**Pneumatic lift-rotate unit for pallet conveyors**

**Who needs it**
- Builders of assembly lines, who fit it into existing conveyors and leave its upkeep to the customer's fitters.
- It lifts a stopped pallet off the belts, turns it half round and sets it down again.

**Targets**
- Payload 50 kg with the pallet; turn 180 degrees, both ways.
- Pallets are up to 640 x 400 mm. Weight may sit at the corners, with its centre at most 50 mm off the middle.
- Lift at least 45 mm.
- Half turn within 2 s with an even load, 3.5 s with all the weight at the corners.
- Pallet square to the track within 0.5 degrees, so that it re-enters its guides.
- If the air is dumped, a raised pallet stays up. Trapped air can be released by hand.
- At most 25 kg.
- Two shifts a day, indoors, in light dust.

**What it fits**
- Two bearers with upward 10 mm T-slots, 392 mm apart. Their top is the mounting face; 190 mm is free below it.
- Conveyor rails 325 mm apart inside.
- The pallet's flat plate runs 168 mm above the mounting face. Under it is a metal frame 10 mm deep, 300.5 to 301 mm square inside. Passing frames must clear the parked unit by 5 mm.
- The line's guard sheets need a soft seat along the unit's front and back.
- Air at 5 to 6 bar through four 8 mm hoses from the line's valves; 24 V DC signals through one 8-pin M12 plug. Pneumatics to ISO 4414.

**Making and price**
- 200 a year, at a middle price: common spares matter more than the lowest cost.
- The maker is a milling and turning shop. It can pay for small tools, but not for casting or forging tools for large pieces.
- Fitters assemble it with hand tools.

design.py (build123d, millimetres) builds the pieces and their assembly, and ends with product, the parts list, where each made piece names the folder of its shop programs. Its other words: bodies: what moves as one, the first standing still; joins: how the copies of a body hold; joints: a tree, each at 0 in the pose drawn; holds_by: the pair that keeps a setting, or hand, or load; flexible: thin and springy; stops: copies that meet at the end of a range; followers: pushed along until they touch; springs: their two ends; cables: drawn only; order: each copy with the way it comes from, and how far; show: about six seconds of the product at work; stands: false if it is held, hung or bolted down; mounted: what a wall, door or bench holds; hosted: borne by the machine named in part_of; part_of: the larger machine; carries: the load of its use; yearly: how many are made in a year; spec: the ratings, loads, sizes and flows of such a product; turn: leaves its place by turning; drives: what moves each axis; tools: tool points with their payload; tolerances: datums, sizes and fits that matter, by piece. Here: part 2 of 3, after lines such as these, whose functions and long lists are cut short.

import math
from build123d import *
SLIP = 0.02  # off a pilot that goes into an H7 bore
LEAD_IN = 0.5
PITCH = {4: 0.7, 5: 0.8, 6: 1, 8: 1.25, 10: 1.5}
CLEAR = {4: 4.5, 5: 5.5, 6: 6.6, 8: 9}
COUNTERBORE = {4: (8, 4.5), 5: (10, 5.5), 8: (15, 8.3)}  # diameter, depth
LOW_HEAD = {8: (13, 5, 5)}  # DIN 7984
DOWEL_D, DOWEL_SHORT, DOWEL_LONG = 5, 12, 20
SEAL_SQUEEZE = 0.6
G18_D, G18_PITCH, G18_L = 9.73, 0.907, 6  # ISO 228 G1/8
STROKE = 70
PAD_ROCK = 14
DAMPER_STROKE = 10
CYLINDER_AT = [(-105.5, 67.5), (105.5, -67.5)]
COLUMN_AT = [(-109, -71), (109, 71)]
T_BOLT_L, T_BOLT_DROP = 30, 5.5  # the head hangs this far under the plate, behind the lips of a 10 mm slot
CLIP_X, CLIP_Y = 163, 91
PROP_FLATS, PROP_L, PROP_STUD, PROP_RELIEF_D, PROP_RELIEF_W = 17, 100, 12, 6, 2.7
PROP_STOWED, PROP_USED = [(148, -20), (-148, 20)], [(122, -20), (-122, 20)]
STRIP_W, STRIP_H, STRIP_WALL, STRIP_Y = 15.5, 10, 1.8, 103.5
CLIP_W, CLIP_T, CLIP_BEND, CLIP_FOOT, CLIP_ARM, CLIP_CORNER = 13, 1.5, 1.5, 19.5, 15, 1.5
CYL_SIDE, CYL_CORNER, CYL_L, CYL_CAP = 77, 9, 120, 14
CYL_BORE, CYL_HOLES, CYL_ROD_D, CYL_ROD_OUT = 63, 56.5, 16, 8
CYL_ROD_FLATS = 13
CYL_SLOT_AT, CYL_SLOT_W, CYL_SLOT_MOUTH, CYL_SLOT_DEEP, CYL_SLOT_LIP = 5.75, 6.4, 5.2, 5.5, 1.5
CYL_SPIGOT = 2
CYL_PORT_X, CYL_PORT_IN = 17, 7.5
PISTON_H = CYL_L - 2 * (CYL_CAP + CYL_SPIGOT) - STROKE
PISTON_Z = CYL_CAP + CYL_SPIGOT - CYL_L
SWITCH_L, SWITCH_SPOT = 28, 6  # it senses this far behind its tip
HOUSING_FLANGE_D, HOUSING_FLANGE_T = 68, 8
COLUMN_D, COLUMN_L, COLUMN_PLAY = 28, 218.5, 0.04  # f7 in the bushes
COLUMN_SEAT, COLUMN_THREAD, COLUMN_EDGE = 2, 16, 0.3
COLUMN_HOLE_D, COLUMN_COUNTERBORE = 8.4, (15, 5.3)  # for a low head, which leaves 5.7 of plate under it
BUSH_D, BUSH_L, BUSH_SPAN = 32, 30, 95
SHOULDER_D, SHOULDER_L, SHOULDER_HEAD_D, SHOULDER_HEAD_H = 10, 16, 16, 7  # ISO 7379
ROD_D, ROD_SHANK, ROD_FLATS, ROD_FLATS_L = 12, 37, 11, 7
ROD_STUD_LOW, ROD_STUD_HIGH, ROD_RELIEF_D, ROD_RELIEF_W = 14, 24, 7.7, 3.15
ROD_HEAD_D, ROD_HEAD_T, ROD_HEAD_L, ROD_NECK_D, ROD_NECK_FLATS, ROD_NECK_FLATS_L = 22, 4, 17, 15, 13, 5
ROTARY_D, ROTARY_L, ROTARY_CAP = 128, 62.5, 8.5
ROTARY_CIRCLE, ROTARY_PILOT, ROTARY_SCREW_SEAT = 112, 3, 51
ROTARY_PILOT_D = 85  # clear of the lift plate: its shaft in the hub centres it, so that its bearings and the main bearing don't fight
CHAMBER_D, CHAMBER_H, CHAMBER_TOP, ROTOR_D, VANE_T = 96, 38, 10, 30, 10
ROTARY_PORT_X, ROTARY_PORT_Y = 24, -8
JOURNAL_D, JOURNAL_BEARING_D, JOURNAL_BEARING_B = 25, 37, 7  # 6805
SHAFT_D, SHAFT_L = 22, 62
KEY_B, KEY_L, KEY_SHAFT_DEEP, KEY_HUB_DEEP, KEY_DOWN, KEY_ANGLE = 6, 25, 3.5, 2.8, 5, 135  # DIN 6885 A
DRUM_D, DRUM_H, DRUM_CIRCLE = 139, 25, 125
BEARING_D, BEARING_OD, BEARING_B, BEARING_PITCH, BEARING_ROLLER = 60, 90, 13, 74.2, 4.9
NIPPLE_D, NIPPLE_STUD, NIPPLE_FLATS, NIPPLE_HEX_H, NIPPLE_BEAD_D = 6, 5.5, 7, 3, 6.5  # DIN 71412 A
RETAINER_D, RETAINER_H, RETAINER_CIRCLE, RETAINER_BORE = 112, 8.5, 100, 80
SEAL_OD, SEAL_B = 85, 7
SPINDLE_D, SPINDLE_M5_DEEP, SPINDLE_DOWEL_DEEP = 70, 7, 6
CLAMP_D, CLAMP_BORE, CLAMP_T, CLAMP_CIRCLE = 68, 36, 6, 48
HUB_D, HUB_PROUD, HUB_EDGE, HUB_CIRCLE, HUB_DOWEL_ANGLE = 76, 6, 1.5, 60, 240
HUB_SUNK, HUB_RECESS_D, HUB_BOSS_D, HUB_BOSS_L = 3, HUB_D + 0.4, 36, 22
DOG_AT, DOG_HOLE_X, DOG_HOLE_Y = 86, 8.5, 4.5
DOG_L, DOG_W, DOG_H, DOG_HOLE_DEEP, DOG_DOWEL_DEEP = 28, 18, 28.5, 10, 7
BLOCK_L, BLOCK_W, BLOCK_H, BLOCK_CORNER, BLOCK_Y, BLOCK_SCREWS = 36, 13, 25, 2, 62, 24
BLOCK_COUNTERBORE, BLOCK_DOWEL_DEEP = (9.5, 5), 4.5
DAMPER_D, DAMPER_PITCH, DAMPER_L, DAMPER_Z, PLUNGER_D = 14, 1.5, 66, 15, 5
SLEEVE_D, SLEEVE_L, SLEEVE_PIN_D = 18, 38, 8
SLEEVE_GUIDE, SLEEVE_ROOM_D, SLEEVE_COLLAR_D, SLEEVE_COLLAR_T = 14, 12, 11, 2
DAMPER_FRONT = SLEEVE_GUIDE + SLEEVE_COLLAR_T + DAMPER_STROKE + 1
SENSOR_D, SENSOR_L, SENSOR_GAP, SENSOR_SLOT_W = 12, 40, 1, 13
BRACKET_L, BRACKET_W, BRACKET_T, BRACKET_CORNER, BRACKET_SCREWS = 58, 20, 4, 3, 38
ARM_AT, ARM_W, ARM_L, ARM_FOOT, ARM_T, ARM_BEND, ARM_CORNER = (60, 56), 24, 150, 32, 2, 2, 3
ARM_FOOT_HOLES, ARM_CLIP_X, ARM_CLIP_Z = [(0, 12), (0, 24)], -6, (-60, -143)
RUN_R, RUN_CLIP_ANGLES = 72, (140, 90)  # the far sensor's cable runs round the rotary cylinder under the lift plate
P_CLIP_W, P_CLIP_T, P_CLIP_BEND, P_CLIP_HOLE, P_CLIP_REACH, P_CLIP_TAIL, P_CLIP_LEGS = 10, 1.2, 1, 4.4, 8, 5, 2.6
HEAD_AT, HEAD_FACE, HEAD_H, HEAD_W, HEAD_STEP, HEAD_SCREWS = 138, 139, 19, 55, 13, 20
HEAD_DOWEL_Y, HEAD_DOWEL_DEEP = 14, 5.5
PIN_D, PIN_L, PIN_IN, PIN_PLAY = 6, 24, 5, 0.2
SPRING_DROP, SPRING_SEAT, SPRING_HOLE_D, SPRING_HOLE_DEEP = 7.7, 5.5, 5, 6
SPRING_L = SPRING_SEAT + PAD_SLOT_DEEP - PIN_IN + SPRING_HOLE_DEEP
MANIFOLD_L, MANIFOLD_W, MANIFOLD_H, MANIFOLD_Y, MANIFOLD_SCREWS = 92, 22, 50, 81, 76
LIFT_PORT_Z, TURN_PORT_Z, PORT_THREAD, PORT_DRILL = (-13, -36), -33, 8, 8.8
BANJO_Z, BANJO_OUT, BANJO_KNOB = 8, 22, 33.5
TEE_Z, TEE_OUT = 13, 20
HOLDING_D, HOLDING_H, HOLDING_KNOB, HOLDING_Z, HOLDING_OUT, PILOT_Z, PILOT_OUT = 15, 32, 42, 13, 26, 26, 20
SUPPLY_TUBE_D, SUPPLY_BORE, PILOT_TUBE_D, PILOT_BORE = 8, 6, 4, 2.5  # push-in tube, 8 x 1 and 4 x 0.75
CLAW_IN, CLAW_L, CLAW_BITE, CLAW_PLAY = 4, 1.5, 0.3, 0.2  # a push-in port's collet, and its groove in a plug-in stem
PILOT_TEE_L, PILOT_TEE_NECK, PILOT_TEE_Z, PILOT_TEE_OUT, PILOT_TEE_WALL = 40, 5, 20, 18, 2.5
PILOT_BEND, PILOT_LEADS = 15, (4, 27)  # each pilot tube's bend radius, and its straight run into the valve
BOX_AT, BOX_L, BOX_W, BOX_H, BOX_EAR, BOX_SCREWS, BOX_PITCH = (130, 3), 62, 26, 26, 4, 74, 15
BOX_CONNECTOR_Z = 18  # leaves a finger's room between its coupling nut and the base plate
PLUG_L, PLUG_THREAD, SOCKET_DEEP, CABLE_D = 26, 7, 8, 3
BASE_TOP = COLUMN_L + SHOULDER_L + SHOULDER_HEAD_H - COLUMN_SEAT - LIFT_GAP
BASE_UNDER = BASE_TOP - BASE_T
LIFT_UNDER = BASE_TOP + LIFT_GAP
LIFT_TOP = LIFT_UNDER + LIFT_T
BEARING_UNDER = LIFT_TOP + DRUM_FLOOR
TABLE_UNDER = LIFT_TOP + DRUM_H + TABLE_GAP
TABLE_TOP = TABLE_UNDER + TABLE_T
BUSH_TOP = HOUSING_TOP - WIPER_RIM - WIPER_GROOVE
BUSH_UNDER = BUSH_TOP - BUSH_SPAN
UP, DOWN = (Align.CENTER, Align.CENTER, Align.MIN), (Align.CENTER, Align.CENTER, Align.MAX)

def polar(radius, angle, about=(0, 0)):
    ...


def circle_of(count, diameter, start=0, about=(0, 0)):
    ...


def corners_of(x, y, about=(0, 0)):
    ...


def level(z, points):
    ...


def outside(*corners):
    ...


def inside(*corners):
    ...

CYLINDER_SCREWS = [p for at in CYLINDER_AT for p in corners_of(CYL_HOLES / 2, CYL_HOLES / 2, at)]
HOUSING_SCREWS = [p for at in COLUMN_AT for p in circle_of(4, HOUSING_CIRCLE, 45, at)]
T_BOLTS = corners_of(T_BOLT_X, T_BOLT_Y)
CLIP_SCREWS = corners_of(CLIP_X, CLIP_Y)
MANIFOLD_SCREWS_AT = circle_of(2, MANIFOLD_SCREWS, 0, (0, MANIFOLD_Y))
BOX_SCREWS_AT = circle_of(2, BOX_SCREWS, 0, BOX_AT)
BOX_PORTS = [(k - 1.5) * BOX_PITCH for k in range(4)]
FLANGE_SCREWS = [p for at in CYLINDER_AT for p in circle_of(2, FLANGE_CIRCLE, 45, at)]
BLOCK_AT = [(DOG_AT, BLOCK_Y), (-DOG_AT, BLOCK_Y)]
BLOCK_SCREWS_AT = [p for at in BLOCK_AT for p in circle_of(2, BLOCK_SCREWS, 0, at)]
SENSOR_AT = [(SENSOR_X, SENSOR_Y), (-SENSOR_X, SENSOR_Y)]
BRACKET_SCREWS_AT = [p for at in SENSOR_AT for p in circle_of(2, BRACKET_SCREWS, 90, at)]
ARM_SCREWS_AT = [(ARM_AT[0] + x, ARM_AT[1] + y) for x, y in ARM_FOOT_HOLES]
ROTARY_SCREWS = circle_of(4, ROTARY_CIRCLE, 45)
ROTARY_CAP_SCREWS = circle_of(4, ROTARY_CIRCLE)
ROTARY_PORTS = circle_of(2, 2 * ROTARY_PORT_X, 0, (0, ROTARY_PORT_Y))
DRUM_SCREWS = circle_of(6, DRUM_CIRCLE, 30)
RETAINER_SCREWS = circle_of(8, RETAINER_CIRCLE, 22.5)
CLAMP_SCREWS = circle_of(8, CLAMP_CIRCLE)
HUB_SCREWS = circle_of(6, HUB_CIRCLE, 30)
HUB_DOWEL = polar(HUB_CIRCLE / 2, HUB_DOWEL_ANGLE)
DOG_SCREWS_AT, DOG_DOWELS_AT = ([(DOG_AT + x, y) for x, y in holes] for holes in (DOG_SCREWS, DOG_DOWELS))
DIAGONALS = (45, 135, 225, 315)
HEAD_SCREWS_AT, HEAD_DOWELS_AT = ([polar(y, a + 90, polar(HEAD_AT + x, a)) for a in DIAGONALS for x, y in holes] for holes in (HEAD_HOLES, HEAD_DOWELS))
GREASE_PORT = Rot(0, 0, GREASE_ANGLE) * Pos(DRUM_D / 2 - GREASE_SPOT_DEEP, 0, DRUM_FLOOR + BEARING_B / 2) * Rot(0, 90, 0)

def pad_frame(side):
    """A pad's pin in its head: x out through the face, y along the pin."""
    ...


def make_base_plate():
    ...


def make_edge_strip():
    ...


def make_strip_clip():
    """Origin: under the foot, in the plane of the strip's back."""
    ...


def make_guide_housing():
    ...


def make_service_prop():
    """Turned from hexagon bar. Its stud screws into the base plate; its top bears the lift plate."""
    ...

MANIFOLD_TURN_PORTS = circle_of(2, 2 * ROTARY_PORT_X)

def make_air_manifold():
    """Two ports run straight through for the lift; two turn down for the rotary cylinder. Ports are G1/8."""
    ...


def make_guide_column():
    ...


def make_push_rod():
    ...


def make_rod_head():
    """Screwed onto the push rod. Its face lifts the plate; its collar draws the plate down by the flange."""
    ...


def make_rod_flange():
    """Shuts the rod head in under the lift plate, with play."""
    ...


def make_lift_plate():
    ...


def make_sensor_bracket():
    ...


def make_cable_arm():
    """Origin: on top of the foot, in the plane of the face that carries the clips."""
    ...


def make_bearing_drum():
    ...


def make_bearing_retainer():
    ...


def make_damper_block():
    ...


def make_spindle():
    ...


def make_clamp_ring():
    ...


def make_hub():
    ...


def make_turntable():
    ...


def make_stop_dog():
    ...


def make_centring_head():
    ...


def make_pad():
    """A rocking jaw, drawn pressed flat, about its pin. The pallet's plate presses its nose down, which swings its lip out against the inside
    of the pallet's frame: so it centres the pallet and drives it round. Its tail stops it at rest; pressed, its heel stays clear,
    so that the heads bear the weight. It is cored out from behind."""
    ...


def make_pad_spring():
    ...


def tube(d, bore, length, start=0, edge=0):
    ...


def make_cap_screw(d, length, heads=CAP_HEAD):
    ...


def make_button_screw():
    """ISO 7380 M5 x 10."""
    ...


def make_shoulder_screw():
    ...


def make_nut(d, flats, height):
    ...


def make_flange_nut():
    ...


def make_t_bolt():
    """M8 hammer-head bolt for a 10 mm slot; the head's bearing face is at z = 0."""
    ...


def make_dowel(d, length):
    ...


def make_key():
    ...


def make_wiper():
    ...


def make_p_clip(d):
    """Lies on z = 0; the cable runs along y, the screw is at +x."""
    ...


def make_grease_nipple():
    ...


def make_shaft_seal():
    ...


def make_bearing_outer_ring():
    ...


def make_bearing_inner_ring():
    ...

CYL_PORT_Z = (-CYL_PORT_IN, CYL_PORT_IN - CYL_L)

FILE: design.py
CYL_SCREWS = corners_of(CYL_HOLES / 2, CYL_HOLES / 2)


def cylinder_section(lips):
    with BuildSketch() as section:
        RectangleRounded(CYL_SIDE, CYL_SIDE, CYL_CORNER)
        with PolarLocations(CYL_SIDE / 2, 4), Locations((0, CYL_SLOT_AT), (0, -CYL_SLOT_AT)):
            Rectangle(2 * CYL_SLOT_DEEP, CYL_SLOT_MOUTH if lips else CYL_SLOT_W, mode=Mode.SUBTRACT)
            with Locations((-(CYL_SLOT_DEEP + CYL_SLOT_LIP) / 2, 0)):
                Rectangle(CYL_SLOT_DEEP - CYL_SLOT_LIP, CYL_SLOT_W, mode=Mode.SUBTRACT)
        with Locations(CYL_SCREWS):
            Circle(8 / 2, mode=Mode.SUBTRACT)
    return section.sketch


def make_cylinder_barrel():
    section = cylinder_section(lips=True)
    with BuildPart() as barrel:
        extrude(Pos(0, 0, -CYL_CAP) * section, 2 * CYL_CAP - CYL_L)
        Hole(CYL_BORE / 2)
    return barrel.part


def make_cylinder_cap(front):
    face, way = (0, -1) if front else (-CYL_L, 1)
    section, inner, port_z = cylinder_section(lips=False), face + way * (CYL_CAP + CYL_SPIGOT), face + way * CYL_PORT_IN
    with BuildPart() as cap:
        extrude(Pos(0, 0, face) * section, way * CYL_CAP)
        with Locations((0, 0, (face + inner) / 2)):
            Cylinder(CYL_BORE / 2, CYL_CAP + CYL_SPIGOT)
        with Locations((0, 0, inner)):  # lets the air under the piston
            Hole(CYL_BORE / 2 - 3.5, 1.5)
        with Locations(Pos(CYL_PORT_X, -CYL_SIDE / 2, port_z) * Rot(90, 0, 0)):
            Hole(G18_D / 2, PORT_THREAD)
            Hole(2, 22)
        with Locations((CYL_PORT_X, 20 - CYL_SIDE / 2, (port_z + inner) / 2)):
            Cylinder(1.8, abs(port_z - inner), mode=Mode.SUBTRACT)
        if front:
            Hole(CYL_ROD_D / 2 + 0.4)
            with Locations((0, 0, -3.5)):  # rod seal
                Hole(12, 2)
            with Locations((0, 0, -11.5)):  # rod bush
                Hole(10, 5)
    return cap.part


def make_piston_rod():
    with BuildPart() as rod:
        with BuildSketch(Plane.XZ):
            Polygon((0, CYL_ROD_OUT), *outside((CYL_ROD_D, CYL_ROD_OUT, 0.8), (CYL_ROD_D, PISTON_Z + PISTON_H), (12, PISTON_Z + PISTON_H), (12, PISTON_Z)), (0, PISTON_Z), align=None)
        revolve(axis=Axis.Z)
        with Locations((0, 0, CYL_ROD_OUT)):
            Hole(10 / 2, 16)
        with Locations(level(CYL_ROD_OUT, circle_of(2, CYL_ROD_FLATS + CYL_ROD_D, 90))):  # spanner flats
            Box(CYL_ROD_D, CYL_ROD_D, CYL_ROD_OUT - 2, align=DOWN, mode=Mode.SUBTRACT)
    return rod.part


PISTON_GROOVE_D, PISTON_SEAL_Z, PISTON_MAGNET_Z, PISTON_RING_H = 55, PISTON_Z + 3, PISTON_Z + 10.5, 4.5


def make_piston():
    grooves = [tube(CYL_BORE + 1, PISTON_GROOVE_D, PISTON_RING_H, z) for z in (PISTON_SEAL_Z, PISTON_MAGNET_Z)]
    with BuildPart() as piston:
        with Locations((0, 0, PISTON_Z)):
            Cylinder(CYL_BORE / 2 - 0.1, PISTON_H, align=UP)
            Hole(12 / 2)
        add(grooves, mode=Mode.SUBTRACT)
    return piston.part


SWITCH_SCREW = Pos(5 - CYL_SLOT_DEEP, 0, SWITCH_L - 4) * Rot(0, 90, 0)


def make_cylinder_switch():
    """Lies in a T-slot; x points out of the cylinder's face, the cable leaves at z = 0."""
    with BuildPart() as switch:
        with BuildSketch():
            with Locations((-(CYL_SLOT_DEEP + CYL_SLOT_LIP) / 2, 0)):
                Rectangle(CYL_SLOT_DEEP - CYL_SLOT_LIP, CYL_SLOT_W - 0.2)
            Rectangle(CYL_SLOT_DEEP, CYL_SLOT_MOUTH - 0.2, align=(Align.MAX, Align.CENTER))
        extrude(amount=SWITCH_L)
        with Locations(SWITCH_SCREW):
            Hole(3 / 2)
    return switch.part


def make_switch_screw():
    """ISO 4026 M3 x 5: its tip on the slot's floor jams the switch behind the lips."""
    with BuildPart() as screw:
        Cylinder(3 / 2, 5, align=DOWN)
        chamfer(screw.edges().sort_by(Axis.Z)[0], LEAD_IN)
        with BuildSketch():
            RegularPolygon(0.75, 6, major_radius=False)
        extrude(amount=-2, mode=Mode.SUBTRACT)
    return screw.part


# ======== Bought: rotary cylinder, about the middle of its mounting face

CHAMBER_FLOOR = -CHAMBER_TOP - CHAMBER_H
JOURNAL_Z = (ROTARY_PILOT - 1 - JOURNAL_BEARING_B, CHAMBER_FLOOR - 3 - JOURNAL_BEARING_B)
KEY_PLACE = Rot(0, 0, KEY_ANGLE) * Pos(SHAFT_D / 2 - KEY_SHAFT_DEEP, 0, SHAFT_L - KEY_DOWN - KEY_L / 2) * Rot(0, 90, 0)


def make_rotary_body():
    with BuildPart() as body:
        with BuildSketch(Plane.XZ):
            Polygon(*outside((ROTARY_PILOT_D, ROTARY_PILOT, LEAD_IN), (ROTARY_PILOT_D, 0), (ROTARY_D, 0, 1), (ROTARY_D, ROTARY_CAP - ROTARY_L, LEAD_IN)),
                    *inside((JOURNAL_D + 1, ROTARY_PILOT), (JOURNAL_D + 1, JOURNAL_Z[0] + JOURNAL_BEARING_B), (JOURNAL_BEARING_D, JOURNAL_Z[0] + JOURNAL_BEARING_B), (JOURNAL_BEARING_D, JOURNAL_Z[0]),
                            (JOURNAL_D + 0.2, JOURNAL_Z[0]), (JOURNAL_D + 0.2, -CHAMBER_TOP), (CHAMBER_D, -CHAMBER_TOP), (CHAMBER_D, ROTARY_CAP - ROTARY_L))[::-1], align=None)
        revolve(axis=Axis.Z)
        with BuildSketch(Plane.XY.offset(CHAMBER_FLOOR)):  # the fixed barrier between the two chambers
            with Locations((0, ROTARY_PORT_Y - 3)):
                Rectangle(CHAMBER_D, CHAMBER_D, align=(Align.CENTER, Align.MAX))
            Circle(CHAMBER_D / 2 + 1, mode=Mode.INTERSECT)
            Circle(ROTOR_D / 2 + 0.1, mode=Mode.SUBTRACT)
        extrude(amount=CHAMBER_H)
        with Locations([Pos(x, y, -ROTARY_L) * Rot(180, 0, 0) for x, y in ROTARY_SCREWS]):
            CounterBoreHole(CLEAR[6] / 2, 5.5, ROTARY_L - ROTARY_SCREW_SEAT)
        with Locations(level(ROTARY_CAP - ROTARY_L, ROTARY_CAP_SCREWS)):
            Hole(5 / 2, 16)
    return body.part


def make_rotary_cap():
    with BuildPart() as cap:
        with BuildSketch(Plane.XZ):
            Polygon(*outside((CHAMBER_D, CHAMBER_FLOOR), (CHAMBER_D, ROTARY_CAP - ROTARY_L), (ROTARY_D, ROTARY_CAP - ROTARY_L, LEAD_IN), (ROTARY_D, -ROTARY_L, LEAD_IN)),
                    (0, -ROTARY_L), (0, JOURNAL_Z[1]), (JOURNAL_BEARING_D / 2, JOURNAL_Z[1]), (JOURNAL_BEARING_D / 2, JOURNAL_Z[1] + JOURNAL_BEARING_B),
                    (JOURNAL_D / 2 + 0.1, JOURNAL_Z[1] + JOURNAL_BEARING_B), (JOURNAL_D / 2 + 0.1, CHAMBER_FLOOR), align=None)
        revolve(axis=Axis.Z)
        with Locations(ROTARY_SCREWS):
            Hole(5.5)
        with Locations([Pos(x, y, -ROTARY_L) * Rot(180, 0, 0) for x, y in ROTARY_CAP_SCREWS]):
            CounterBoreHole(CLEAR[5] / 2, COUNTERBORE[5][0] / 2, COUNTERBORE[5][1])
        with Locations(level(-ROTARY_L, ROTARY_PORTS)):
            Hole(G18_D / 2, PORT_THREAD)
            Hole(2)
    return cap.part


def make_rotary_rotor():
    with BuildPart() as rotor:
        with BuildSketch(Plane.XZ):
            top, bottom = -CHAMBER_TOP - 0.1, CHAMBER_FLOOR + 0.1
            Polygon((0, SHAFT_L), *outside((SHAFT_D - SLIP, SHAFT_L, 0.3), (SHAFT_D - SLIP, ROTARY_PILOT), (JOURNAL_D, ROTARY_PILOT), (JOURNAL_D, top), (ROTOR_D, top), (ROTOR_D, bottom),
                                           (JOURNAL_D, bottom), (JOURNAL_D, JOURNAL_Z[1] + 0.5)), (0, JOURNAL_Z[1] + 0.5), align=None)
        revolve(axis=Axis.Z)
        with Locations((0, 0, CHAMBER_FLOOR + 2)):  # vane
            Box(CHAMBER_D / 2 - 2, VANE_T, CHAMBER_H - 4, align=(Align.MAX, Align.CENTER, Align.MIN))
        with BuildSketch(Plane(KEY_PLACE)):  # P9, so that the key sits tight
            SlotOverall(KEY_L, KEY_B - SLIP)
        extrude(amount=KEY_B, mode=Mode.SUBTRACT)
    return rotor.part


def make_vane_seal():
    with BuildPart() as seal:
        with BuildSketch(Plane.XY.offset(CHAMBER_FLOOR)):
            Rectangle(CHAMBER_D, VANE_T - 4, align=(Align.MAX, Align.CENTER))
            Circle(CHAMBER_D / 2, mode=Mode.INTERSECT)
            Circle(ROTOR_D / 2, mode=Mode.SUBTRACT)
        extrude(amount=CHAMBER_H)
        with Locations((0, 0, CHAMBER_FLOOR + 2)):
            Box(CHAMBER_D / 2 - 2, VANE_T, CHAMBER_H - 4, align=(Align.MAX, Align.CENTER, Align.MIN), mode=Mode.SUBTRACT)
    return seal.part


# ======== Bought: damper and side-load adapter, about the stop face, with z toward the dog

DAMPER_PISTON_Z, DAMPER_PISTON_H = -DAMPER_FRONT - 5, 6
PLUNGER_TIP = -SLEEVE_GUIDE - SLEEVE_COLLAR_T


def make_damper_body():
    with BuildPart() as body:
        with Locations((0, 0, -DAMPER_FRONT)):
            Cylinder(DAMPER_D / 2, DAMPER_L, align=DOWN)
        chamfer(body.edges().filter_by(GeomType.CIRCLE), 0.8)
        with Locations(level(-DAMPER_FRONT - DAMPER_L, circle_of(2, 12 + DAMPER_D))):  # spanner flats
            Box(DAMPER_D, DAMPER_D, 8, align=UP, mode=Mode.SUBTRACT)
        Hole(PLUNGER_D / 2 + 0.03, -DAMPER_PISTON_Z)
        with Locations((0, 0, DAMPER_PISTON_Z)):
            Cylinder(5.03, DAMPER_PISTON_H + DAMPER_STROKE, align=DOWN, mode=Mode.SUBTRACT)
    return body.part


def make_damper_plunger():
    """Drawn out, as its own spring leaves it."""
    with BuildPart() as plunger:
        with Locations((0, 0, DAMPER_PISTON_Z)):
            Cylinder(PLUNGER_D / 2, PLUNGER_TIP - DAMPER_PISTON_Z, align=UP)
            Cylinder(5, DAMPER_PISTON_H, align=DOWN)
        chamfer(plunger.faces().sort_by(Axis.Z)[-1].edges(), LEAD_IN)
    return plunger.part


def make_stop_sleeve():
    with BuildPart() as sleeve:
        with BuildSketch(Plane.XZ):
            guide = SLEEVE_PIN_D + 0.04
            Polygon(*outside((SLEEVE_D, 0, 0.7), (SLEEVE_D, -SLEEVE_L, LEAD_IN)),
                    *inside((guide, 0), (guide, -SLEEVE_GUIDE), (SLEEVE_ROOM_D, -SLEEVE_GUIDE), (SLEEVE_ROOM_D, -DAMPER_FRONT), (DAMPER_D, -DAMPER_FRONT), (DAMPER_D, -SLEEVE_L))[::-1], align=None)
        revolve(axis=Axis.Z)
    return sleeve.part


def make_sleeve_pin():
    """Drawn out, as the damper's plunger leaves it."""
    with BuildPart() as pin:
        with Locations((0, 0, -SLEEVE_GUIDE)):
            Cylinder(SLEEVE_PIN_D / 2, SLEEVE_GUIDE + DAMPER_STROKE, align=UP)
            Cylinder(SLEEVE_COLLAR_D / 2, SLEEVE_COLLAR_T, align=DOWN)
        fillet(pin.faces().sort_by(Axis.Z)[-1].edges(), 2)
    return pin.part


# ======== Bought: air fittings, seated on z = 0 with the G1/8 stud toward -z

TUBE_IN = 12  # how far a hose goes into its fitting


def make_banjo(needles):
    """Swivelling banjo, hose toward +x. The first needle's knob points toward -x, the second stands on the bolt."""
    with BuildPart() as valve:
        with BuildSketch(Plane.XZ):
            top = [(0, 27), *outside((9, 27, LEAD_IN), (9, 24), (5, 24), (5, 16.5))] if needles == 2 else [(0, 16.5)]
            Polygon(*top, *outside((11, 16.5, LEAD_IN), (11, 14), (14, 14, LEAD_IN), (14, 0, LEAD_IN), (G18_D, 0), (G18_D, -G18_L, LEAD_IN)), (0, -G18_L), align=None)
        revolve(axis=Axis.Z)
        with BuildSketch(Plane.XZ.shift_origin((0, 0, BANJO_Z))):
            knob = [(0, 5), (-19, 5), (-19, 2.7), (4 - BANJO_KNOB, 2.7), (2.5 - BANJO_KNOB, 4.5), (0.5 - BANJO_KNOB, 4.5), (-BANJO_KNOB, 4), (-BANJO_KNOB, 0)] if needles else [(0, 0)]
            Polygon((BANJO_OUT, 0), (BANJO_OUT, 5), (BANJO_OUT - 1.5, 5), (BANJO_OUT - 1.5, 4), (BANJO_OUT - 2.5, 4), (BANJO_OUT - 2.5, 5.5), (0, 5.5), *knob, align=None)
        revolve(axis=Axis((0, 0, BANJO_Z), (1, 0, 0)))
        with BuildSketch(Plane.XY.offset(16.5)):
            RegularPolygon(5.5 if needles == 2 else 2.5, 6, major_radius=False)
        extrude(amount=4 if needles == 2 else -3.5, mode=Mode.ADD if needles == 2 else Mode.SUBTRACT)
        with Locations((0, 0, -G18_L)):
            Hole(2.2, G18_L + BANJO_Z + 2.5)
        with Locations(Pos(BANJO_OUT, 0, BANJO_Z) * Rot(0, 90, 0)):
            Hole(3.1, TUBE_IN)
            Hole(2, BANJO_OUT)
    return valve.part


def make_holding_valve():
    """Hose and pilot toward +x; the needle's knob stands on top."""
    with BuildPart() as valve:
        with BuildSketch(Plane.XZ):
            Polygon((0, HOLDING_KNOB), *outside((9, HOLDING_KNOB, LEAD_IN), (9, HOLDING_KNOB - 4), (5, HOLDING_KNOB - 4), (5, HOLDING_H), (HOLDING_D, HOLDING_H, 1),
                                                (HOLDING_D, 0), (G18_D, 0), (G18_D, -G18_L, LEAD_IN)), (0, -G18_L), align=None)
        revolve(axis=Axis.Z)
        with BuildSketch():
            RegularPolygon(8, 6, major_radius=False)
        extrude(amount=5)
        for z, out, hose in ((HOLDING_Z, HOLDING_OUT, SUPPLY_TUBE_D), (PILOT_Z, PILOT_OUT, PILOT_TUBE_D)):
            with Locations(Pos(out, 0, z) * Rot(0, 90, 0)):
                Cylinder(hose / 2 + 2.5, out, align=DOWN)
                Hole(hose / 2 + 0.1, TUBE_IN)
        with Locations(Pos(HOLDING_OUT, 0, HOLDING_Z) * Rot(0, 90, 0)):
            Hole(2.2, HOLDING_OUT)
        with Locations(Pos(HOLDING_OUT - CLAW_IN, 0, HOLDING_Z) * Rot(0, 90, 0)):
            Cylinder(SUPPLY_TUBE_D / 2 + 1, CLAW_L, align=DOWN)
            Cone(SUPPLY_TUBE_D / 2 - CLAW_BITE, SUPPLY_TUBE_D / 2, CLAW_L, align=DOWN, mode=Mode.SUBTRACT)
        with Locations(Pos(PILOT_OUT, 0, PILOT_Z) * Rot(0, 90, 0)):  # leads to the pilot piston
            Hole(PILOT_BORE / 2, PILOT_OUT)
        with Locations((0, 0, -G18_L)):
            Hole(2.5, G18_L + HOLDING_Z + 3)
    return valve.part


def make_pilot_tee():
    """Its stem, toward -z, plugs into a holding valve's supply port. The line's hose comes in on top; the pilot tube leaves toward +x."""
    body = SUPPLY_TUBE_D + 2 * PILOT_TEE_WALL
    groove = tube(body, SUPPLY_TUBE_D - 2 * CLAW_BITE, CLAW_L + CLAW_PLAY, -CLAW_IN - CLAW_L - CLAW_PLAY)
    with BuildPart() as tee:
        with BuildSketch(Plane.XZ):
            Polygon((0, PILOT_TEE_L), *outside((body, PILOT_TEE_L, LEAD_IN), (body, PILOT_TEE_NECK, 1), (SUPPLY_TUBE_D, PILOT_TEE_NECK), (SUPPLY_TUBE_D, -TUBE_IN, LEAD_IN)), (0, -TUBE_IN), align=None)
        revolve(axis=Axis.Z)
        add(groove, mode=Mode.SUBTRACT)
        with Locations(Pos(PILOT_TEE_OUT, 0, PILOT_TEE_Z) * Rot(0, 90, 0)):
            Cylinder(PILOT_TUBE_D / 2 + PILOT_TEE_WALL, PILOT_TEE_OUT, align=DOWN)
            Hole(PILOT_TUBE_D / 2 + 0.1, TUBE_IN)
            Hole(PILOT_BORE / 2, PILOT_TEE_OUT)
        with Locations((0, 0, PILOT_TEE_L)):
            CounterBoreHole(SUPPLY_BORE / 2, SUPPLY_TUBE_D / 2 + 0.1, TUBE_IN)
    return tee.part


def make_tee():
    with BuildPart() as tee:
        with BuildSketch():
            RegularPolygon(6.5, 6, major_radius=False)
        extrude(amount=5)
        Cylinder(G18_D / 2, G18_L, align=DOWN)
        Cylinder(5, TEE_Z, align=UP)
        with Locations(Pos(0, 0, TEE_Z) * Rot(0, 90, 0)):
            Cylinder(5.5, 2 * TEE_OUT)
            Hole(2, TEE_OUT)
        with Locations((0, 0, -G18_L)):
            Hole(2.2, G18_L + TEE_Z)
        with Locations([Pos(x, 0, TEE_Z) * Rot(0, 90, 0) for x in (-TEE_OUT, TEE_OUT)]):
            Hole(3.1, TUBE_IN)
    return tee.part


def make_push_in_fitting(hose):
    top = hose + 13
    with BuildPart() as fitting:
        with BuildSketch():
            RegularPolygon(5 + hose / 4, 6, major_radius=False)
        extrude(amount=5)
        with BuildSketch(Plane.XZ):
            Polygon((0, top), *outside((hose + 4, top, 0.3), (hose + 4, top - 1.4), (hose + 2, top - 1.4), (hose + 2, top - 2.5), (hose + 5.8, top - 2.5, 0.6), (hose + 5.8, 0), (G18_D, 0), (G18_D, -G18_L, LEAD_IN)), (0, -G18_L), align=None)
        revolve(axis=Axis.Z)
        with Locations((0, 0, top)):
            CounterBoreHole(0.375 * hose, hose / 2 + 0.1, hose + 11)
    return fitting.part


# ======== Bought: sensors and their connections

def make_proximity_switch():
    """The sensing face is at z = 0."""
    with BuildPart() as switch:
        with BuildSketch(Plane.XZ):
            Polygon((0, 0), *outside((SENSOR_D, 0, LEAD_IN), (SENSOR_D, 4 - SENSOR_L, LEAD_IN), (7, 4 - SENSOR_L), (6, -SENSOR_L)), (0, -SENSOR_L), align=None)
        revolve(axis=Axis.Z)
    return switch.part


def make_distributor():
    """Four M8 sockets underneath, one M12 plug toward +y."""
    with BuildPart() as box:
        with BuildSketch():
            RectangleRounded(BOX_SCREWS + 10, BOX_W, 4)
        extrude(amount=-BOX_EAR)
        with BuildSketch():
            RectangleRounded(BOX_L, BOX_W, 2)
        extrude(amount=-BOX_H)
        with Locations(circle_of(2, BOX_SCREWS)):
            Hole(CLEAR[4] / 2)
        with Locations([(x, 0, -BOX_H) for x in BOX_PORTS]):
            Hole(8 / 2, SOCKET_DEEP)
        with Locations(Pos(BOX_PORTS[-1], BOX_W / 2, -BOX_CONNECTOR_Z) * Rot(-90, 0, 0)):
            Cylinder(6, 13, align=UP)
            Cylinder(4.2, 13, align=UP, mode=Mode.SUBTRACT)
            with PolarLocations(2.7, 7):
                Cylinder(0.4, 9, align=UP)
            Cylinder(0.4, 9, align=UP)
    return box.part


def make_plug():
    """Moulded round its cable, whose cores run on to the contacts."""
    with BuildPart() as plug:
        with BuildSketch(Plane.XZ):
            Polygon((0, PLUG_L), *outside((6, PLUG_L), (9, PLUG_L - 8), (9, 8), (10, 8, 0.4), (10, 0, 0.4), (8, 0), (8, -PLUG_THREAD, LEAD_IN)), (0, -PLUG_THREAD), align=None)
        revolve(axis=Axis.Z)
        Hole(CABLE_D / 2)
    return plug.part


# ======== Places
FLIP = Rot(180, 0, 0)
CYLINDERS = [Pos(x, y, BASE_UNDER) * Rot(0, 0, turn) for (x, y), turn in zip(CYLINDER_AT, (0, 180))]
HOUSINGS = [Pos(x, y, BASE_UNDER) for x, y in COLUMN_AT]
COLUMNS = [Pos(x, y, LIFT_UNDER + COLUMN_SEAT) for x, y in COLUMN_AT]
ROTARY = Pos(0, 0, LIFT_UNDER)
MANIFOLD = Pos(0, MANIFOLD_Y, BASE_UNDER)
DAMPERS = [Pos(x, DOG_W / 2, LIFT_TOP + DAMPER_Z) * Rot(90, 0, 0) for x, _ in BLOCK_AT]
HEADS = [Rot(0, 0, angle) * Pos(HEAD_AT, 0, TABLE_TOP) for angle in DIAGONALS]
PINS = [head * pad_frame(side) for head in HEADS for side in (1, -1)]
SPRINGS = [pin * Pos(SPRING_SEAT - SPRING_L, 0, -SPRING_DROP) * Rot(0, 90, 0) for pin in PINS]
SENSOR_TOP = TABLE_UNDER - DOG_H - SENSOR_GAP
SWITCHES = [CYLINDERS[1] * Pos(x, -CYL_SIDE / 2, PISTON_MAGNET_Z + PISTON_RING_H / 2 + SWITCH_SPOT - SWITCH_L + rise) * Rot(0, 0, -90) for x, rise in ((CYL_SLOT_AT, STROKE), (-CYL_SLOT_AT, 0))]
BANJOS, FLOW_CONTROLS = ([cylinder * Pos(CYL_PORT_X, -CYL_SIDE / 2, z) * Rot(90, 0, swivel) for cylinder in CYLINDERS] for z, swivel in zip(CYL_PORT_Z, (0, 90)))
TWIN_CONTROLS = [ROTARY * Pos(x, y, -ROTARY_L) * Rot(180, 0, -90) for x, y in ROTARY_PORTS]
HOLDING_VALVES = [MANIFOLD * Pos(0, MANIFOLD_W / 2, z) * Rot(-90, 0, swivel) for z, swivel in zip(LIFT_PORT_Z, (0, 90))]
PILOT_TEES = [valve * Pos(HOLDING_OUT, 0, HOLDING_Z) * Rot(0, 90, swivel) for valve, swivel in zip(HOLDING_VALVES, (90, -90))]
TEES = [MANIFOLD * Pos(0, -MANIFOLD_W / 2, z) * Rot(90, 0, 0) for z in LIFT_PORT_Z]
INLETS = [MANIFOLD * Pos(x, MANIFOLD_W / 2, TURN_PORT_Z) * Rot(-90, 0, 0) for x, _ in MANIFOLD_TURN_PORTS]
OUTLETS = [MANIFOLD * Pos(x, 0, -MANIFOLD_H) * FLIP for x, _ in MANIFOLD_TURN_PORTS]
PLUGS = [Pos(BOX_AT[0] + x, BOX_AT[1], BASE_UNDER - BOX_H) * FLIP for x in BOX_PORTS]
ARM = Pos(*ARM_AT, LIFT_UNDER)
ARM_CLIPS = [ARM * Pos(ARM_CLIP_X, 0, z) * Rot(90, 0, 0) for z in ARM_CLIP_Z]
RUN_CLIPS = [Rot(0, 0, angle) * Pos(RUN_R, 0, LIFT_UNDER) * FLIP for angle in RUN_CLIP_ANGLES]
P_CLIP_SCREWS = [clip * Pos(d / 2 + P_CLIP_REACH, 0, P_CLIP_LEGS) for clips, d in ((ARM_CLIPS, 2 * CABLE_D), (RUN_CLIPS, CABLE_D)) for clip in clips]


def at(z, points, turn=Rot(0, 0, 0)):
    return [Pos(x, y, z) * turn for x, y in points]


if __name__ == "__main__":
    strip, clip, housing, column, rod, flange = make_edge_strip(), make_strip_clip(), make_guide_housing(), make_guide_column(), make_push_rod(), make_rod_flange()
    block, head, pad, spring = make_damper_block(), make_centring_head(), make_pad(), make_pad_spring()
    rod_head, bracket, prop, low_screw = make_rod_head(), make_sensor_bracket(), make_service_prop(), make_cap_screw(8, 16, LOW_HEAD)
    m4x10, m4x12, m5x16, m5x20, m5x30, m6x60, m8x16, m8x20 = (make_cap_screw(*size) for size in ((4, 10), (4, 12), (5, 16), (5, 20), (5, 30), (6, 60), (8, 16), (8, 20)))
    button, shoulder, washer, t_bolt, flange_nut = make_button_screw(), make_shoulder_screw(), tube(20, 10.5, 2), make_t_bolt(), make_flange_nut()
    rod_nut, damper_nut, sensor_nut = make_nut(10, 16, 5), make_nut(DAMPER_D, 19, 6), make_nut(SENSOR_D, 17, 4)

    short_dowel, long_dowel, pad_pin = make_dowel(DOWEL_D, DOWEL_SHORT), make_dowel(DOWEL_D, DOWEL_LONG), make_dowel(PIN_D, PIN_L)
    bush, wiper, single_clip, twin_clip = tube(BUSH_D, COLUMN_D, BUSH_L, edge=0.4), make_wiper(), make_p_clip(CABLE_D), make_p_clip(2 * CABLE_D)
    barrel, front_cap, rear_cap, piston_rod, piston = make_cylinder_barrel(), make_cylinder_cap(True), make_cylinder_cap(False), make_piston_rod(), make_piston()
    piston_seal, piston_magnet = tube(CYL_BORE + 2 * SEAL_SQUEEZE, PISTON_GROOVE_D, PISTON_RING_H, PISTON_SEAL_Z), tube(CYL_BORE - 1, PISTON_GROOVE_D, PISTON_RING_H, PISTON_MAGNET_Z)
    rod_seal, rod_bush = tube(24, CYL_ROD_D - 2 * SEAL_SQUEEZE, 4, -5.5), tube(20, CYL_ROD_D + 0.06, 8, -14.5)
    journal_bearing = tube(JOURNAL_BEARING_D, JOURNAL_D + 0.04, JOURNAL_BEARING_B, edge=0.3)  # a ball bearing
    damper, plunger, sleeve, sleeve_pin = make_damper_body(), make_damper_plunger(), make_stop_sleeve(), make_sleeve_pin()
    banjo, flow_control, twin_control = (make_banjo(needles) for needles in range(3))
    holding_valve, pilot_tee, tee, inlet, outlet = make_holding_valve(), make_pilot_tee(), make_tee(), make_push_in_fitting(SUPPLY_TUBE_D), make_push_in_fitting(6)
    sensor, switch, switch_screw, plug = make_proximity_switch(), make_cylinder_switch(), make_switch_screw(), make_plug()
    assembly = Compound(children=[
        Pos(0, 0, BASE_TOP) * make_base_plate(),  # Base plate-1
        *[Rot(0, 0, turn) * Pos(0, STRIP_Y, BASE_TOP) * strip for turn in (0, 180)],  # Edge strip
        *[Rot(0, 0, turn) * Pos(x, STRIP_Y, BASE_TOP) * clip for turn in (0, 180) for x in (CLIP_X, -CLIP_X)],  # Strip clip
        *[place * button for place in at(BASE_TOP + CLIP_T, CLIP_SCREWS)],  # Clip screw
        *[place * t_bolt for place in at(BASE_UNDER - T_BOLT_DROP, T_BOLTS)],  # T-bolt
        *[place * flange_nut for place in at(BASE_TOP, T_BOLTS, Rot(0, 0, 20))],  # Flange nut
        *[place * prop for place in at(BASE_TOP, PROP_STOWED)],  # Service prop
        *[place * housing for place in HOUSINGS],  # Guide housing
        *[place * Pos(0, 0, z) * bush for place in HOUSINGS for z in (BUSH_TOP - BUSH_L, BUSH_UNDER)],  # Guide bush
        *[place * end * wiper for place in HOUSINGS for end in (Pos(0, 0, BUSH_TOP), Pos(0, 0, BUSH_UNDER) * FLIP)],  # Wiper
        *[place * m5x16 for place in at(BASE_UNDER - HOUSING_FLANGE_T, HOUSING_SCREWS, FLIP)],  # Housing screw
        *[place * barrel for place in CYLINDERS],  # Lift cylinder barrel
        *[place * front_cap for place in CYLINDERS],  # Lift cylinder front cap
        *[place * rear_cap for place in CYLINDERS],  # Lift cylinder rear cap
        *[place * rod_seal for place in CYLINDERS],  # Rod seal
        *[place * rod_bush for place in CYLINDERS],  # Rod bush
        *[place * piston_rod for place in CYLINDERS],  # Piston rod
        *[place * piston for place in CYLINDERS],  # Piston
        *[place * piston_seal for place in CYLINDERS],  # Piston seal
        *[place * piston_magnet for place in CYLINDERS],  # Piston magnet
        *[place * m8x16 for place in at(BASE_TOP - COUNTERBORE[8][1], CYLINDER_SCREWS)],  # Cylinder screw
        *[place * switch for place in SWITCHES],  # Lift position switch
        *[place * SWITCH_SCREW * switch_screw for place in SWITCHES],  # Switch screw
        *[place * flow_control for place in FLOW_CONTROLS],  # Flow control
        *[place * banjo for place in BANJOS],  # Banjo fitting
        *[place * twin_control for place in TWIN_CONTROLS],  # Twin flow control
        MANIFOLD * make_air_manifold(),  # Air manifold-1
        *[place * m6x60 for place in at(BASE_UNDER - MANIFOLD_H, MANIFOLD_SCREWS_AT, FLIP)],  # Manifold screw
        *[place * tee for place in TEES],  # Tee fitting
        *[place * holding_valve for place in HOLDING_VALVES],  # Holding valve
        *[place * pilot_tee for place in PILOT_TEES],  # Pilot tee
        *[place * inlet for place in INLETS],  # Inlet fitting
        *[place * outlet for place in OUTLETS],  # Outlet fitting
        Pos(*BOX_AT, BASE_UNDER) * make_distributor(),  # Sensor distributor-1
        *[place * m4x12 for place in at(BASE_UNDER - BOX_EAR, BOX_SCREWS_AT, FLIP)],  # Distributor screw
        *[place * plug for place in PLUGS],  # Sensor plug
        *[place * rod for place in at(BASE_UNDER + CYL_ROD_OUT, CYLINDER_AT, Rot(0, 0, 45))],  # Push rod
        *[place * rod_nut for place in at(LIFT_UNDER - ROD_HEAD_L, CYLINDER_AT, FLIP)],  # Rod nut
        *[place * rod_head for place in at(LIFT_UNDER, CYLINDER_AT)],  # Rod head
        *[place * flange for place in at(LIFT_UNDER, CYLINDER_AT)],  # Rod flange
        Pos(0, 0, LIFT_UNDER) * make_lift_plate(),  # Lift plate-1
        *[place * m5x16 for place in at(LIFT_TOP - COUNTERBORE[5][1], FLANGE_SCREWS)],  # Flange screw
        *[place * column for place in COLUMNS],  # Guide column
        *[place * low_screw for place in at(LIFT_TOP - COLUMN_COUNTERBORE[1], COLUMN_AT)],  # Column screw
        *[place * Pos(0, 0, -COLUMN_L) * FLIP * shoulder for place in COLUMNS],  # Column end screw
        *[place * Pos(0, 0, -COLUMN_L - SHOULDER_L) * washer for place in COLUMNS],  # Column end washer
        ROTARY * make_rotary_body(),  # Rotary cylinder body-1
        ROTARY * make_rotary_cap(),  # Rotary cylinder cap-1
        *[place * m5x16 for place in at(LIFT_UNDER - ROTARY_L + COUNTERBORE[5][1], ROTARY_CAP_SCREWS, FLIP)],  # Rotary cap screw
        *[ROTARY * Pos(0, 0, z) * journal_bearing for z in JOURNAL_Z],  # Rotor bearing
        ROTARY * make_rotary_rotor(),  # Vane rotor-1
        ROTARY * make_vane_seal(),  # Vane seal-1
        ROTARY * KEY_PLACE * make_key(),  # Shaft key-1
        *[place * m6x60 for place in at(LIFT_UNDER - ROTARY_SCREW_SEAT, ROTARY_SCREWS, FLIP)],  # Rotary cylinder screw
        Pos(0, 0, LIFT_TOP) * make_bearing_drum(),  # Bearing drum-1
        *[place * m5x30 for place in at(LIFT_TOP + DRUM_H - COUNTERBORE[5][1], DRUM_SCREWS)],  # Drum screw
        Pos(0, 0, LIFT_TOP) * GREASE_PORT * make_grease_nipple(),  # Grease nipple-1
        Pos(0, 0, BEARING_UNDER) * make_bearing_outer_ring(),  # Main bearing outer ring-1
        Pos(0, 0, BEARING_UNDER) * make_bearing_inner_ring(),  # Main bearing inner ring-1
        Pos(0, 0, BEARING_UNDER + BEARING_B) * make_bearing_retainer(),  # Bearing retainer-1
        Pos(0, 0, BEARING_UNDER + BEARING_B + RETAINER_H - SEAL_B) * make_shaft_seal(),  # Spindle seal-1
        *[place * m4x12 for place in at(BEARING_UNDER + BEARING_B + RETAINER_H - COUNTERBORE[4][1], RETAINER_SCREWS)],  # Retainer screw
        *[place * block for place in at(LIFT_TOP, BLOCK_AT)],  # Damper block
        *[place * short_dowel for place in at(LIFT_TOP + BLOCK_DOWEL_DEEP - LEAD_IN - DOWEL_SHORT, BLOCK_AT)],  # Block dowel
        *[place * m5x30 for place in at(LIFT_TOP + BLOCK_H - BLOCK_COUNTERBORE[1], BLOCK_SCREWS_AT)],  # Block screw
        *[place * damper for place in DAMPERS],  # Damper body
        *[place * Pos(0, 0, -pressed) * plunger for place, pressed in zip(DAMPERS, (DAMPER_STROKE, 0))],  # Damper plunger
        *[place * sleeve for place in DAMPERS],  # Stop sleeve
        *[place * Pos(0, 0, -pressed) * sleeve_pin for place, pressed in zip(DAMPERS, (DAMPER_STROKE, 0))],  # Sleeve pin
        *[place * Pos(0, 0, (DOG_W + BLOCK_W) / 2 - BLOCK_Y) * damper_nut for place in DAMPERS],  # Damper nut
        *[place * sensor for place in at(SENSOR_TOP, SENSOR_AT)],  # Turn position sensor
        *[place * sensor_nut for place in at(LIFT_UNDER - BRACKET_T, SENSOR_AT, FLIP)],  # Sensor nut
        *[place * bracket for place in at(LIFT_UNDER - BRACKET_T, SENSOR_AT)],  # Sensor bracket
        *[place * m4x10 for place in at(LIFT_UNDER - BRACKET_T, BRACKET_SCREWS_AT, FLIP)],  # Bracket screw
        ARM * make_cable_arm(),  # Cable arm-1
        *[place * m4x10 for place in at(LIFT_UNDER - ARM_T, ARM_SCREWS_AT, FLIP)],  # Arm screw
        *[place * twin_clip for place in ARM_CLIPS],  # Arm clip
        *[place * single_clip for place in RUN_CLIPS],  # Cable clip
        *[place * m4x10 for place in P_CLIP_SCREWS],  # Cable clip screw
        Pos(0, 0, TABLE_UNDER) * make_spindle(),  # Spindle-1
        Pos(0, 0, BEARING_UNDER - CLAMP_T) * make_clamp_ring(),  # Clamp ring-1
        *[place * m4x12 for place in at(BEARING_UNDER - CLAMP_T, CLAMP_SCREWS, FLIP)],  # Clamp ring screw
        Pos(0, 0, TABLE_UNDER) * make_turntable(),  # Turntable-1
        Pos(0, 0, TABLE_TOP - HUB_SUNK) * make_hub(),  # Hub-1
        Pos(*HUB_DOWEL, TABLE_UNDER - SPINDLE_DOWEL_DEEP) * long_dowel,  # Hub dowel-1
        *[place * m5x20 for place in at(TABLE_TOP + HUB_PROUD - COUNTERBORE[5][1], HUB_SCREWS)],  # Hub screw
        Pos(DOG_AT, 0, TABLE_UNDER) * make_stop_dog(),  # Stop dog-1
        *[place * long_dowel for place in at(TABLE_UNDER - DOG_DOWEL_DEEP + LEAD_IN, DOG_DOWELS_AT)],  # Dog dowel
        *[place * m5x16 for place in at(TABLE_TOP - COUNTERBORE[5][1], DOG_SCREWS_AT)],  # Dog screw
        *[place * head for place in HEADS],  # Centring head
        *[place * short_dowel for place in at(TABLE_TOP + HEAD_DOWEL_DEEP - LEAD_IN - DOWEL_SHORT, HEAD_DOWELS_AT)],  # Head dowel
        *[place * m8x20 for place in at(TABLE_TOP + HEAD_H - COUNTERBORE[8][1], HEAD_SCREWS_AT, Rot(0, 0, 15))],  # Head screw
        *[place * Rot(0, -PAD_ROCK, 0) * pad for place in PINS],  # Pad
        *[place * Pos(0, PIN_L / 2, 0) * Rot(90, 0, 0) * pad_pin for place in PINS],  # Pad pin
        *[place * spring for place in SPRINGS],  # Pad spring
    ])


# ======== The product

def copies(name, *numbers):
    """copies("Pin", 3) is the first three; copies("Pin", 3, 4) the third to the fourth."""
    return [f"{name}-{k}" for k in range(numbers[0] if len(numbers) > 1 else 1, numbers[-1] + 1)]


def point(place, x=0, y=0, z=0):
    return [round(v, 3) for v in (place * Pos(x, y, z)).position]


def heading(place, x=0, y=0, z=0):
    return [round(b - a, 3) for a, b in zip(point(place), point(place, x, y, z))]


def thread(male, d, pitch, start, end):
    return {"male": male, "d": d, "pitch": pitch, "from": list(start), "to": list(end)}


def made(folder, material, finish, **more):
    return {"folder": folder, "material": material, "finish": finish, **more}


def bought(name, material, finish, grams, *threads):
    return {"bought": name, "material": material, "finish": finish, "grams": grams, **({"threads": list(threads)} if threads else {})}


def put(names, way, travel):
    return {"put": [names] if isinstance(names, str) else names, "from": list(way), "travel": travel}


ALUMINIUM = "aluminium 6061-T6"
LIFT_CYLINDER = f"compact air cylinder {CYL_BORE} x {STROKE}, ISO 21287, double-acting, magnetic piston, inside thread M10"
ROTARY_CYLINDER = "pneumatic vane rotary cylinder, 190 degrees, 17 N m at 5 bar, keyed shaft 22"
MAIN_BEARING = "crossed roller bearing 60 x 90 x 13, split outer ring, 24.3 kN"
DAMPER = "hydraulic shock absorber M14 x 1.5, stroke 10, 20 J, with return spring"
ADAPTER = "side-load adapter M14 x 1.5 for shock absorbers, hardened stop sleeve with guided pin, stroke 10, to 25 degrees"
STUD = thread(True, G18_D, G18_PITCH, (0, 0, 0), (0, 0, -G18_L))
CYL_PORTS = [thread(False, G18_D, G18_PITCH, (CYL_PORT_X, -CYL_SIDE / 2, z), (CYL_PORT_X, PORT_THREAD - CYL_SIDE / 2, z)) for z in CYL_PORT_Z]
ABOVE, BELOW, FRONT, BACK = (0, 0, 1), (0, 0, -1), (0, -1, 0), (0, 1, 0)
CYLINDER_PARTS = ("Lift cylinder barrel", "Lift cylinder front cap", "Lift cylinder rear cap", "Rod seal", "Rod bush", "Piston rod", "Piston", "Piston seal", "Piston magnet")
PADS = [f"pad {k}" for k in range(1, 9)]


def lift_hose(tee, side, control, *between):
    """From one arm of a tee to a cylinder's flow control; the points between are taken from the base plate's underside."""
    return {"d": 6, "finish": "blue plastic", "through": [
        ["base", point(tee, side * TEE_OUT, 0, TEE_Z), heading(tee, side)],
        *[["base", [x, y, BASE_UNDER + z], list(way)] for (x, y, z), way in between],
        ["base", point(control, BANJO_OUT, 0, BANJO_Z), heading(control, -1)]]}


def turn_hose(outlet, control):
    """Hangs in a loop, which the lift draws up."""
    x, y, z = point(control, BANJO_OUT, 0, BANJO_Z)
    return {"d": 6, "finish": "blue plastic", "through": [
        ["base", point(outlet, z=19), list(BELOW)], ["base", [x, MANIFOLD_Y, BASE_UNDER - 115], list(BELOW)],
        ["base", [x, (MANIFOLD_Y + y + 21) / 2, BASE_UNDER - 138], list(FRONT)], ["lift", [x, y + 21, BASE_UNDER - 115], list(ABOVE)],
        ["lift", [x, y + 21, z - 21], list(ABOVE)], ["lift", [x, y, z], list(FRONT)]]}


def pilot_tube(tee, valve, lead):
    """From the branch of one line's pilot tee to the pilot port of the other line's holding valve. Both mouths face the same way, so it makes a U."""
    start, end, out = Vector(point(tee, PILOT_TEE_OUT, 0, PILOT_TEE_Z)), Vector(point(valve, PILOT_OUT, 0, PILOT_Z)), Vector(heading(valve, 1))
    far = end + out * lead
    near = start + out * (far - start).dot(out)
    across = (far - near).normalized()
    run = ((start, out), (near, out), (near + (out + across) * PILOT_BEND, across), (far + (out - across) * PILOT_BEND, across), (far, -out), (end, -out))
    return {"d": PILOT_TUBE_D, "finish": "blue plastic", "through": [["base", point(Pos(place)), point(Pos(way))] for place, way in run]}


def in_clip(clip, d, way, side=0):
    """A cable's points at both edges of a P-clip of size d."""
    return [["lift", point(clip, side * CABLE_D / 2, way * y, d / 2 + P_CLIP_T), heading(clip, y=way)] for y in (-P_CLIP_W / 2, P_CLIP_W / 2)]


def round_rotary(radius, angle, z, turning, rise):
    x, y = polar(turning, angle + 90)
    return ["lift", [*polar(radius, angle), LIFT_UNDER + z], [x, y, rise]]


def sensor_cable(sensor, side, plug, *run):
    """Fast to the lift as far as the lower clip of the cable arm; from there it hangs in a free loop of over ten diameters' radius, which the lift draws up."""
    upper, lower = (in_clip(clip, 2 * CABLE_D, -1, side) for clip in ARM_CLIPS)
    start, end, bow = lower[-1][1], point(plug, z=PLUG_L), BASE_UNDER - 92
    span = math.dist(start[:2], end[:2])
    return {"d": CABLE_D, "finish": "black rubber", "through": [
        ["lift", [*sensor, SENSOR_TOP - SENSOR_L], list(BELOW)], *run, *upper, *lower, ["lift", [*start[:2], bow], list(BELOW)],
        ["base", [(start[0] + end[0]) / 2, (start[1] + end[1]) / 2, bow - span / 2], [(end[0] - start[0]) / span, (end[1] - start[1]) / span, 0]],
        ["base", [*end[:2], bow], list(ABOVE)], ["base", end, list(ABOVE)], ["base", point(plug, z=-SOCKET_DEEP), list(ABOVE)]]}


def fit(at, size, **more):
    return {"at": list(at), "size": size, **more}


def drawing(datums, *features):
    return {"general": "ISO 2768-mK", "datums": [list(datum) for datum in datums], "features": list(features)}


def air(start, end, bore=3.5):
    return {"of": "air", "bar": 6, "in": start, "out": end, "bore": bore}


def switch_cable(switch, plug, depth):
    start, end = point(switch, -3), point(plug, z=PLUG_L)
    span = math.dist(start[:2], end[:2])
    across = [(end[0] - start[0]) / span, (end[1] - start[1]) / span, 0]
    return {"d": CABLE_D, "finish": "black rubber", "through": [
        ["base", start, list(BELOW)], ["base", [start[0], start[1] + 8, start[2] - 18], [0, 0.6, -0.8]],
        ["base", [(start[0] + end[0]) / 2, (start[1] + end[1]) / 2 + 2, BASE_UNDER - depth], across], ["base", [*end[:2], BASE_UNDER - depth + span / 2], list(ABOVE)], ["base", end, list(ABOVE)],
        ["base", point(plug, z=-SOCKET_DEEP), list(ABOVE)]]}


product = {
    "name": "Pneumatic lift-rotate unit for pallet conveyors",
    "yearly": 200,
    "pieces": {
        "Base plate": made("base_plate", ALUMINIUM, "brushed aluminium"),
        "Edge strip": made("edge_strip", "TPE", "#98999c plastic"),
        "Strip clip": made("strip_clip", "stainless steel 304", "stainless steel"),
        "Service prop": made("service_prop", "free-cutting steel 11SMnPb30", "zinc steel", threads=[thread(True, 8, PITCH[8], (0, 0, -PROP_RELIEF_W), (0, 0, -PROP_STUD))]),
        "Guide housing": made("guide_housing", ALUMINIUM, "anodised aluminium"),
        "Air manifold": made("air_manifold", ALUMINIUM, "anodised aluminium"),
        "Guide column": made("guide_column", "hardened shaft steel", "ground steel"),
        "Push rod": made("push_rod", "stainless steel 303", "stainless steel", threads=[
            thread(True, 10, PITCH[10], (0, 0, -ROD_RELIEF_W), (0, 0, -ROD_STUD_LOW)), thread(True, 10, PITCH[10], (0, 0, ROD_SHANK + ROD_RELIEF_W), (0, 0, ROD_SHANK + ROD_STUD_HIGH))]),
        "Rod head": made("rod_head", "free-cutting steel 11SMnPb30", "zinc steel", threads=[thread(False, 10, PITCH[10], (0, 0, 0), (0, 0, -ROD_HEAD_L))]),
        "Rod flange": made("rod_flange", "free-cutting steel 11SMnPb30", "zinc steel"),
        "Lift plate": made("lift_plate", ALUMINIUM, "anodised aluminium"),
        "Sensor bracket": made("sensor_bracket", "structural steel S355", "zinc steel", threads=[thread(False, SENSOR_D, 1, (0, 0, 0), (0, 0, BRACKET_T))]),
        "Cable arm": made("cable_arm", "stainless steel 304", "stainless steel"),
        "Bearing drum": made("bearing_drum", ALUMINIUM, "anodised aluminium"),
        "Bearing retainer": made("bearing_retainer", ALUMINIUM, "anodised aluminium"),
        "Damper block": made("damper_block", ALUMINIUM, "anodised aluminium", threads=[thread(False, DAMPER_D, DAMPER_PITCH, (0, -BLOCK_W / 2, DAMPER_Z), (0, BLOCK_W / 2, DAMPER_Z))]),
        "Spindle": made("spindle", "steel C45", "blackened steel"),
        "Clamp ring": made("clamp_ring", "structural steel S355", "zinc steel"),
        "Hub": made("hub", "steel C45", "blackened steel"),
        "Turntable": made("turntable", ALUMINIUM, "anodised aluminium"),
        "Stop dog": made("stop_dog", "steel C45", "blackened steel"),
        "Centring head": made("centring_head", ALUMINIUM, "anodised aluminium"),
        "Pad": made("pad", "PA6-GF30", "#303032 plastic"),
        "Pad spring": made("pad_spring", "stainless steel 304", "stainless steel"),
        "Lift cylinder barrel": bought(LIFT_CYLINDER, "aluminium", "anodised aluminium", 570),
        "Lift cylinder front cap": bought(LIFT_CYLINDER, "aluminium", "anodised aluminium", 195, CYL_PORTS[0], *[thread(False, 8, PITCH[8], (x, y, 0), (x, y, -CYL_CAP)) for x, y in CYL_SCREWS]),
        "Lift cylinder rear cap": bought(LIFT_CYLINDER, "aluminium", "anodised aluminium", 205, CYL_PORTS[1]),
        "Rod seal": bought(LIFT_CYLINDER, "rubber NBR", "black rubber", 1),
        "Rod bush": bought(LIFT_CYLINDER, "sintered bronze", "bronze", 7),
        "Piston rod": bought(LIFT_CYLINDER, "stainless steel", "stainless steel", 155, thread(False, 10, PITCH[10], (0, 0, CYL_ROD_OUT), (0, 0, CYL_ROD_OUT - 16))),
        "Piston": bought(LIFT_CYLINDER, "aluminium", "aluminium", 130),
        "Piston seal": bought(LIFT_CYLINDER, "rubber NBR", "black rubber", 4),
        "Piston magnet": bought(LIFT_CYLINDER, "ferrite", "dark grey plastic", 11),
        "Rotary cylinder body": bought(ROTARY_CYLINDER, "aluminium", "anodised aluminium", 1270,
                                       *[thread(False, 5, PITCH[5], (x, y, ROTARY_CAP - ROTARY_L), (x, y, ROTARY_CAP - ROTARY_L + 16)) for x, y in ROTARY_CAP_SCREWS]),
        "Rotary cylinder cap": bought(ROTARY_CYLINDER, "aluminium", "anodised aluminium", 380, *[thread(False, G18_D, G18_PITCH, (x, y, -ROTARY_L), (x, y, PORT_THREAD - ROTARY_L)) for x, y in ROTARY_PORTS]),
        "Rotary cap screw": bought(ROTARY_CYLINDER, "steel", "zinc steel", 3.8, thread(True, 5, PITCH[5], (0, 0, 0), (0, 0, -16))),
        "Rotor bearing": bought(ROTARY_CYLINDER, "bearing steel", "ground steel", 22),
        "Vane rotor": bought(ROTARY_CYLINDER, "steel C45", "ground steel", 555),
        "Vane seal": bought(ROTARY_CYLINDER, "rubber NBR", "black rubber", 2),
        "Main bearing outer ring": bought(MAIN_BEARING, "bearing steel", "ground steel", 173),
        "Main bearing inner ring": bought(MAIN_BEARING, "bearing steel", "ground steel", 127),
        "Spindle seal": bought("rotary shaft seal 70 x 85 x 7, type A, nbr", "rubber NBR", "black rubber", 20),
        "Guide bush": bought("wrapped composite bush 28 x 32 x 30", "mild steel strip with sintered bronze and PTFE lining", "tin-plated steel", 42),
        "Wiper": bought("snap-in wiper ring 28 x 36 x 4, nbr", "rubber NBR", "black rubber", 2),
        "Grease nipple": bought("grease nipple M6, DIN 71412 A, straight", "steel", "zinc steel", 3.1, thread(True, NIPPLE_D, PITCH[NIPPLE_D], (0, 0, 0), (0, 0, -NIPPLE_STUD))),
        "Cable clip": {**bought("nylon P-clip 3 mm, 10 wide, M4, black", "pa6", "black plastic", 0.5), "flexible": True},
        "Arm clip": {**bought("nylon P-clip 6 mm, 10 wide, M4, black", "pa6", "black plastic", 0.6), "flexible": True},
        "Damper body": bought(DAMPER, "steel", "zinc steel", 60, thread(True, DAMPER_D, DAMPER_PITCH, (0, 0, -DAMPER_FRONT), (0, 0, 8 - DAMPER_FRONT - DAMPER_L))),
        "Damper plunger": bought(DAMPER, "hardened steel", "ground steel", 6),
        "Stop sleeve": bought(ADAPTER, "hardened steel", "zinc steel", 45, thread(False, DAMPER_D, DAMPER_PITCH, (0, 0, -SLEEVE_L), (0, 0, -DAMPER_FRONT))),
        "Sleeve pin": bought(ADAPTER, "hardened steel", "ground steel", 11),
        "Damper nut": bought("lock nut M14 x 1.5, 19 across flats", "steel", "zinc steel", 7, thread(False, DAMPER_D, DAMPER_PITCH, (0, 0, 0), (0, 0, 6))),
        "Flow control": bought("one-way flow control G1/8, 6 mm push-in, swivelling, throttles the supply, 10 bar", "brass", "nickel", 32, STUD),
        "Twin flow control": bought("dual flow control G1/8, 6 mm push-in, swivelling, one needle each for supply and exhaust, 10 bar", "brass", "nickel", 38, STUD),
        "Holding valve": bought("pilot-operated check valve with exhaust flow control and manual vent, G1/8, 8 mm push-in, pilot 4 mm, 10 bar", "brass", "nickel", 60, STUD),
        "Pilot tee": bought("push-in reducing run tee with plug-in stem 8, 8 mm tube, branch for 4 mm tube, 10 bar", "PBT-GF30", "black plastic", 8),
